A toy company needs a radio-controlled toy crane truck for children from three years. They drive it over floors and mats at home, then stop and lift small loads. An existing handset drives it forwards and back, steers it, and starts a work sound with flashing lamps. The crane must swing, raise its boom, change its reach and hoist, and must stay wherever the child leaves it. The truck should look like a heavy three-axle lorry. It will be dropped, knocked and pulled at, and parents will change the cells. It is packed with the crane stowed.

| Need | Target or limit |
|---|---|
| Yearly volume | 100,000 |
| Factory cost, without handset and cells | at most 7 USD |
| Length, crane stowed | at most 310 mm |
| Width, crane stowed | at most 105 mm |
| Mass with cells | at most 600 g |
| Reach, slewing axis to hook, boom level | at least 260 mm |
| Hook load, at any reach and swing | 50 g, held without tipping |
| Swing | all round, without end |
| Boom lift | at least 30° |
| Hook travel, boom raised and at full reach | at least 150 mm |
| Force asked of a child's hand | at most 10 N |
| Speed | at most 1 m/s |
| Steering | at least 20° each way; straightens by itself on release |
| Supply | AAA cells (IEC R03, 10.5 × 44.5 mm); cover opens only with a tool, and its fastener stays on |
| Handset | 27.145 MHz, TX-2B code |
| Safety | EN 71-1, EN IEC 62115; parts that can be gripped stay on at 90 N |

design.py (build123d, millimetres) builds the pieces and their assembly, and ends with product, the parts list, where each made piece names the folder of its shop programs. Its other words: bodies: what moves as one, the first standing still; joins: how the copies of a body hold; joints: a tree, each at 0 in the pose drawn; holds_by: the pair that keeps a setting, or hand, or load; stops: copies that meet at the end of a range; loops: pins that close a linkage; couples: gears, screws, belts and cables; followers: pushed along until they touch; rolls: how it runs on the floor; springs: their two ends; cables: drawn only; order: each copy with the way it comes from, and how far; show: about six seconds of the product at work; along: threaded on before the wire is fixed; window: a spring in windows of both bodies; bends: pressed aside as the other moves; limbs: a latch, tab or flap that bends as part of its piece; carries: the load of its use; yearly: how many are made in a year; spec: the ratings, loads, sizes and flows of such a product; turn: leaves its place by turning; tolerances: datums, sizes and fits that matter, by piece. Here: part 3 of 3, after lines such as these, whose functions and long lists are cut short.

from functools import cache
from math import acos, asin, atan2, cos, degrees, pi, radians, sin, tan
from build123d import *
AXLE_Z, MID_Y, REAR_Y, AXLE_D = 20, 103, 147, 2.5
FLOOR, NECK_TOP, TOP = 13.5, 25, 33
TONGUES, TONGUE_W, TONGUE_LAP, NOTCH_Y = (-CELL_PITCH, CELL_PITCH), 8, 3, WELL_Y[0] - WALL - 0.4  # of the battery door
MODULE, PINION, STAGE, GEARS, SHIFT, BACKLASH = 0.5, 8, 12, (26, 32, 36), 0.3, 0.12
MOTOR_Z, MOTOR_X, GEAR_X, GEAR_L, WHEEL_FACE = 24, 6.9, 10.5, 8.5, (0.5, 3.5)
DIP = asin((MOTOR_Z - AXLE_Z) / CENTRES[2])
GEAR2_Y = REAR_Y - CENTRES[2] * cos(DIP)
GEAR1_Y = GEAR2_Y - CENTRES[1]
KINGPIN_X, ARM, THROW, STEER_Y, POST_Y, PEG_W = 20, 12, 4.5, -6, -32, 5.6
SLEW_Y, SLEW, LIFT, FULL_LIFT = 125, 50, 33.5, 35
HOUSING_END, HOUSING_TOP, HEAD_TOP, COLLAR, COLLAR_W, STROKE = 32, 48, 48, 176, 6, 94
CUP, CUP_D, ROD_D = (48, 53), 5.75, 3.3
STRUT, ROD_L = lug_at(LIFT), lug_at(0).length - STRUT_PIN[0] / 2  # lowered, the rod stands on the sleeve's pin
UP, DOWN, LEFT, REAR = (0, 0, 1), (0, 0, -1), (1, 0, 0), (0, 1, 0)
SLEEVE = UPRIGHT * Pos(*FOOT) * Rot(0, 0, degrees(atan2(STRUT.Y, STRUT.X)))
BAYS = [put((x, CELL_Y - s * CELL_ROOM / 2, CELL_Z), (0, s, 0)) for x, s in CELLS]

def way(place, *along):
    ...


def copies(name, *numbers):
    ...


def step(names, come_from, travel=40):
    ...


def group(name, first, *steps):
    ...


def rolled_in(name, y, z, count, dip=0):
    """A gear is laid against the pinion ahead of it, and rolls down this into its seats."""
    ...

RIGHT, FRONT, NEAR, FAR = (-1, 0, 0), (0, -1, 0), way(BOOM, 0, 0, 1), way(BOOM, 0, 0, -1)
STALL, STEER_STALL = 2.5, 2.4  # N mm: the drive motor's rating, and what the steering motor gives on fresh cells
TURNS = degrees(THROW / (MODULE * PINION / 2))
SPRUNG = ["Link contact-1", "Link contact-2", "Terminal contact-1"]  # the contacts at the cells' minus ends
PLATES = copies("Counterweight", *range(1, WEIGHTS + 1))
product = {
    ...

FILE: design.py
    # Gears, kingpins and tie rod are greased, the wires soldered before cab and deck go on, and the cord tied and laid in before the boom halves close
    "order": [
        {"put": ["Chassis-1"]}, step("Door insert-1", UP), step("Terminal contact-2", UP),
        *[s for n, (contact, bay) in enumerate(zip(SPRUNG, BAYS), 1) for s in (group(f"contact {n}", contact, step(f"Cell spring-{n}", way(bay, 0, 0, 1))), step(f"@contact {n}", UP))],
        step(["Switch-1", "Switch slider-1"], UP), step("Speaker-1", UP),
        group("drive motor", ["Motor-1", "Motor shaft-1"], step("Pinion-1", LEFT)), step("@drive motor", UP),
        group("first stage", "First gear-1", step("Pin-1", LEFT)), rolled_in("@first stage", GEAR1_Y, MOTOR_Z, GEARS[0]),
        group("second stage", "Second gear-1", step("Pin-2", LEFT)), rolled_in("@second stage", GEAR2_Y, MOTOR_Z, GEARS[1]),
        group("driven axle", "Axle-2", step("Axle gear-1", LEFT)), rolled_in("@driven axle", REAR_Y, AXLE_Z, GEARS[2], DIP),
        step("Axle-1", UP),
        step("Gear cover-1", UP), step(copies("Screw", 1, 2, 3), UP),
        *[s for n, out in zip(range(1, 7), (RIGHT, LEFT) * 3) for s in [group(f"wheel {n}", f"Rim-{n}", step(f"Tyre-{n}", [-v for v in out]))]],
        *[step(f"@wheel {n}", out) for n, out in zip(range(3, 7), (RIGHT, LEFT) * 2)],
        step("Tie rod-1", UP), step("Trim knob-1", UP), step("Centring spring-1", UP),
        *[s for n, out in ((1, RIGHT), (2, LEFT)) for s in (group(f"corner {n}", f"Knuckle-{n}", step(f"Stub pin-{n}", [-v for v in out]), step(f"@wheel {n}", out)), step(f"@corner {n}", UP))],
        group("steering motor", ["Steering motor-1", "Steering motor shaft-1"], step("Pinion-2", FRONT)), step("@steering motor", UP),
        step("Steering cover-1", UP), step(copies("Small screw", 1, 2, 3), UP), step("Receiver board-1", UP), step(copies("Small screw", 4, 5), UP),
        group("cab", "Cab-1", step("Cab glazing-1", DOWN, 80), step("Cab interior-1", DOWN, 80), step(copies("Screw", 9, 10), DOWN, 80), step("Grille-1", FRONT),
              step(copies("Headlamp lens", 1, 2), FRONT), {"put": copies("LED", 1, 2), "path": [[0, 12, 0], [0, 0, -30]]}, step(copies("Beacon", 1, 2), UP), step("Mirror-1", RIGHT), step("Mirror-2", LEFT)),
        {"put": ["@cab"], "path": [[0, -2, 0], [0, 0, 60]]}, step(copies("Screw", 17, 18), DOWN),
        group("inner boom", "Inner boom right half-1", step("Inner boom left half-1", FAR), step(copies("Small screw", 11, 12), FAR)),
        group("sleeve", "Strut sleeve-1", *[step(name, way(SLEEVE, 1, 0)) for name in ("O-ring-1", "O-ring-2", "Strut collar-1")]),
        group("boom", "Boom left half-1", step("Winch drum-1", NEAR), step("@inner boom", NEAR), step("Strut rod-1", NEAR), step("Boom right half-1", NEAR),
              step(copies("Small screw", 6, 7, 8, 9), FAR), step("Small screw-10", NEAR), step("Winch knob-1", NEAR), step("Small screw-13", FAR), step("@sleeve", way(SLEEVE, -1, 0))),
        group("cabin", "Cabin-1", step("Cabin glazing-1", DOWN, 60)),
        group("crane", "Turret base-1", *[step(plate, UP) for plate in PLATES], step("Turret-1", UP), step(copies("Screw", 11, 12, 13), DOWN), step("Turret lamp-1", UP), step("@boom", UP, 60), step("Boom pin-1", FAR, 60), step("Strut pin-1", NEAR),
              step("@cabin", UP, 70), step(copies("Screw", 14, 15), DOWN)),
        group("deck", "Deck-1", step(copies("Exhaust stack", 1, 2), FRONT), step("Side guard-1", RIGHT), step("Side guard-2", LEFT), step("@crane", UP),
              step("Retaining washer-1", DOWN), step("Screw-16", DOWN)),
        step("@deck", UP, 100), step(copies("Screw", 4, 5, 6, 7, 8), DOWN), step("Hook-1", DOWN),
        step(copies("Cell", 1, 2, 3), DOWN),
        {"put": ["Battery door-1"], "turn": {"at": [0, NOTCH_Y, FLOOR], "axis": RIGHT, "angle": 12}, "path": [[0, TONGUE_LAP + 0.3, -0.7], [0, 0, -20]]}, step("Door screw-1", DOWN)],
    "show": [{"move": {"switch": 3}, "seconds": 0.2}, {"light": True, "seconds": 0.4}, {"move": {"winch": 1440}, "seconds": 1.2}, {"move": {"winch": -540}, "seconds": 1.2},
             {"move": {"turret": -SLEW, "boom": -LIFT}, "seconds": 1.2}, {"move": {"boom": 0, "telescope": -STROKE}, "seconds": 1},
             {"move": {"steer": TURNS}, "seconds": 0.3}, {"move": {"steer": 0}, "seconds": 0.3}, {"move": {"drive": 7200}, "seconds": 1.5, "steady": True}],
    "carries": [{"on": ["Hook-1"], "newtons": 0.5}],  # at any reach and swing
    "tolerances": {"Strut sleeve": {"features": [{"at": [CUP[0] + 2, CUP_D / 2, 0], "size": [-0.05, 0.05]}]}, "Strut rod": {"features": [{"at": [-ROD_L / 2, 0, ROD_D / 2], "size": [-0.05, 0.05]}]}},
    "spec": {"volts": 4.5, "use": "toy", "grams": 520,
             "work": [{"drive": "winch", "by": "finger", "out": "hook", "newtons": 0.5}, {"drive": "steer", "by": "motor", "out": "tie rod", "travel": 2 * THROW, "newtons": 0.5, "rated": STEER_STALL},  # tyres and kingpins at a standstill, beside the spring
                      {"drive": "drive", "by": "motor", "out": "rear axle", "newtons": 25, "rated": STALL}],
             "loads": [{"on": "Hook-1", "newtons": 0.5, "way": DOWN}]}}
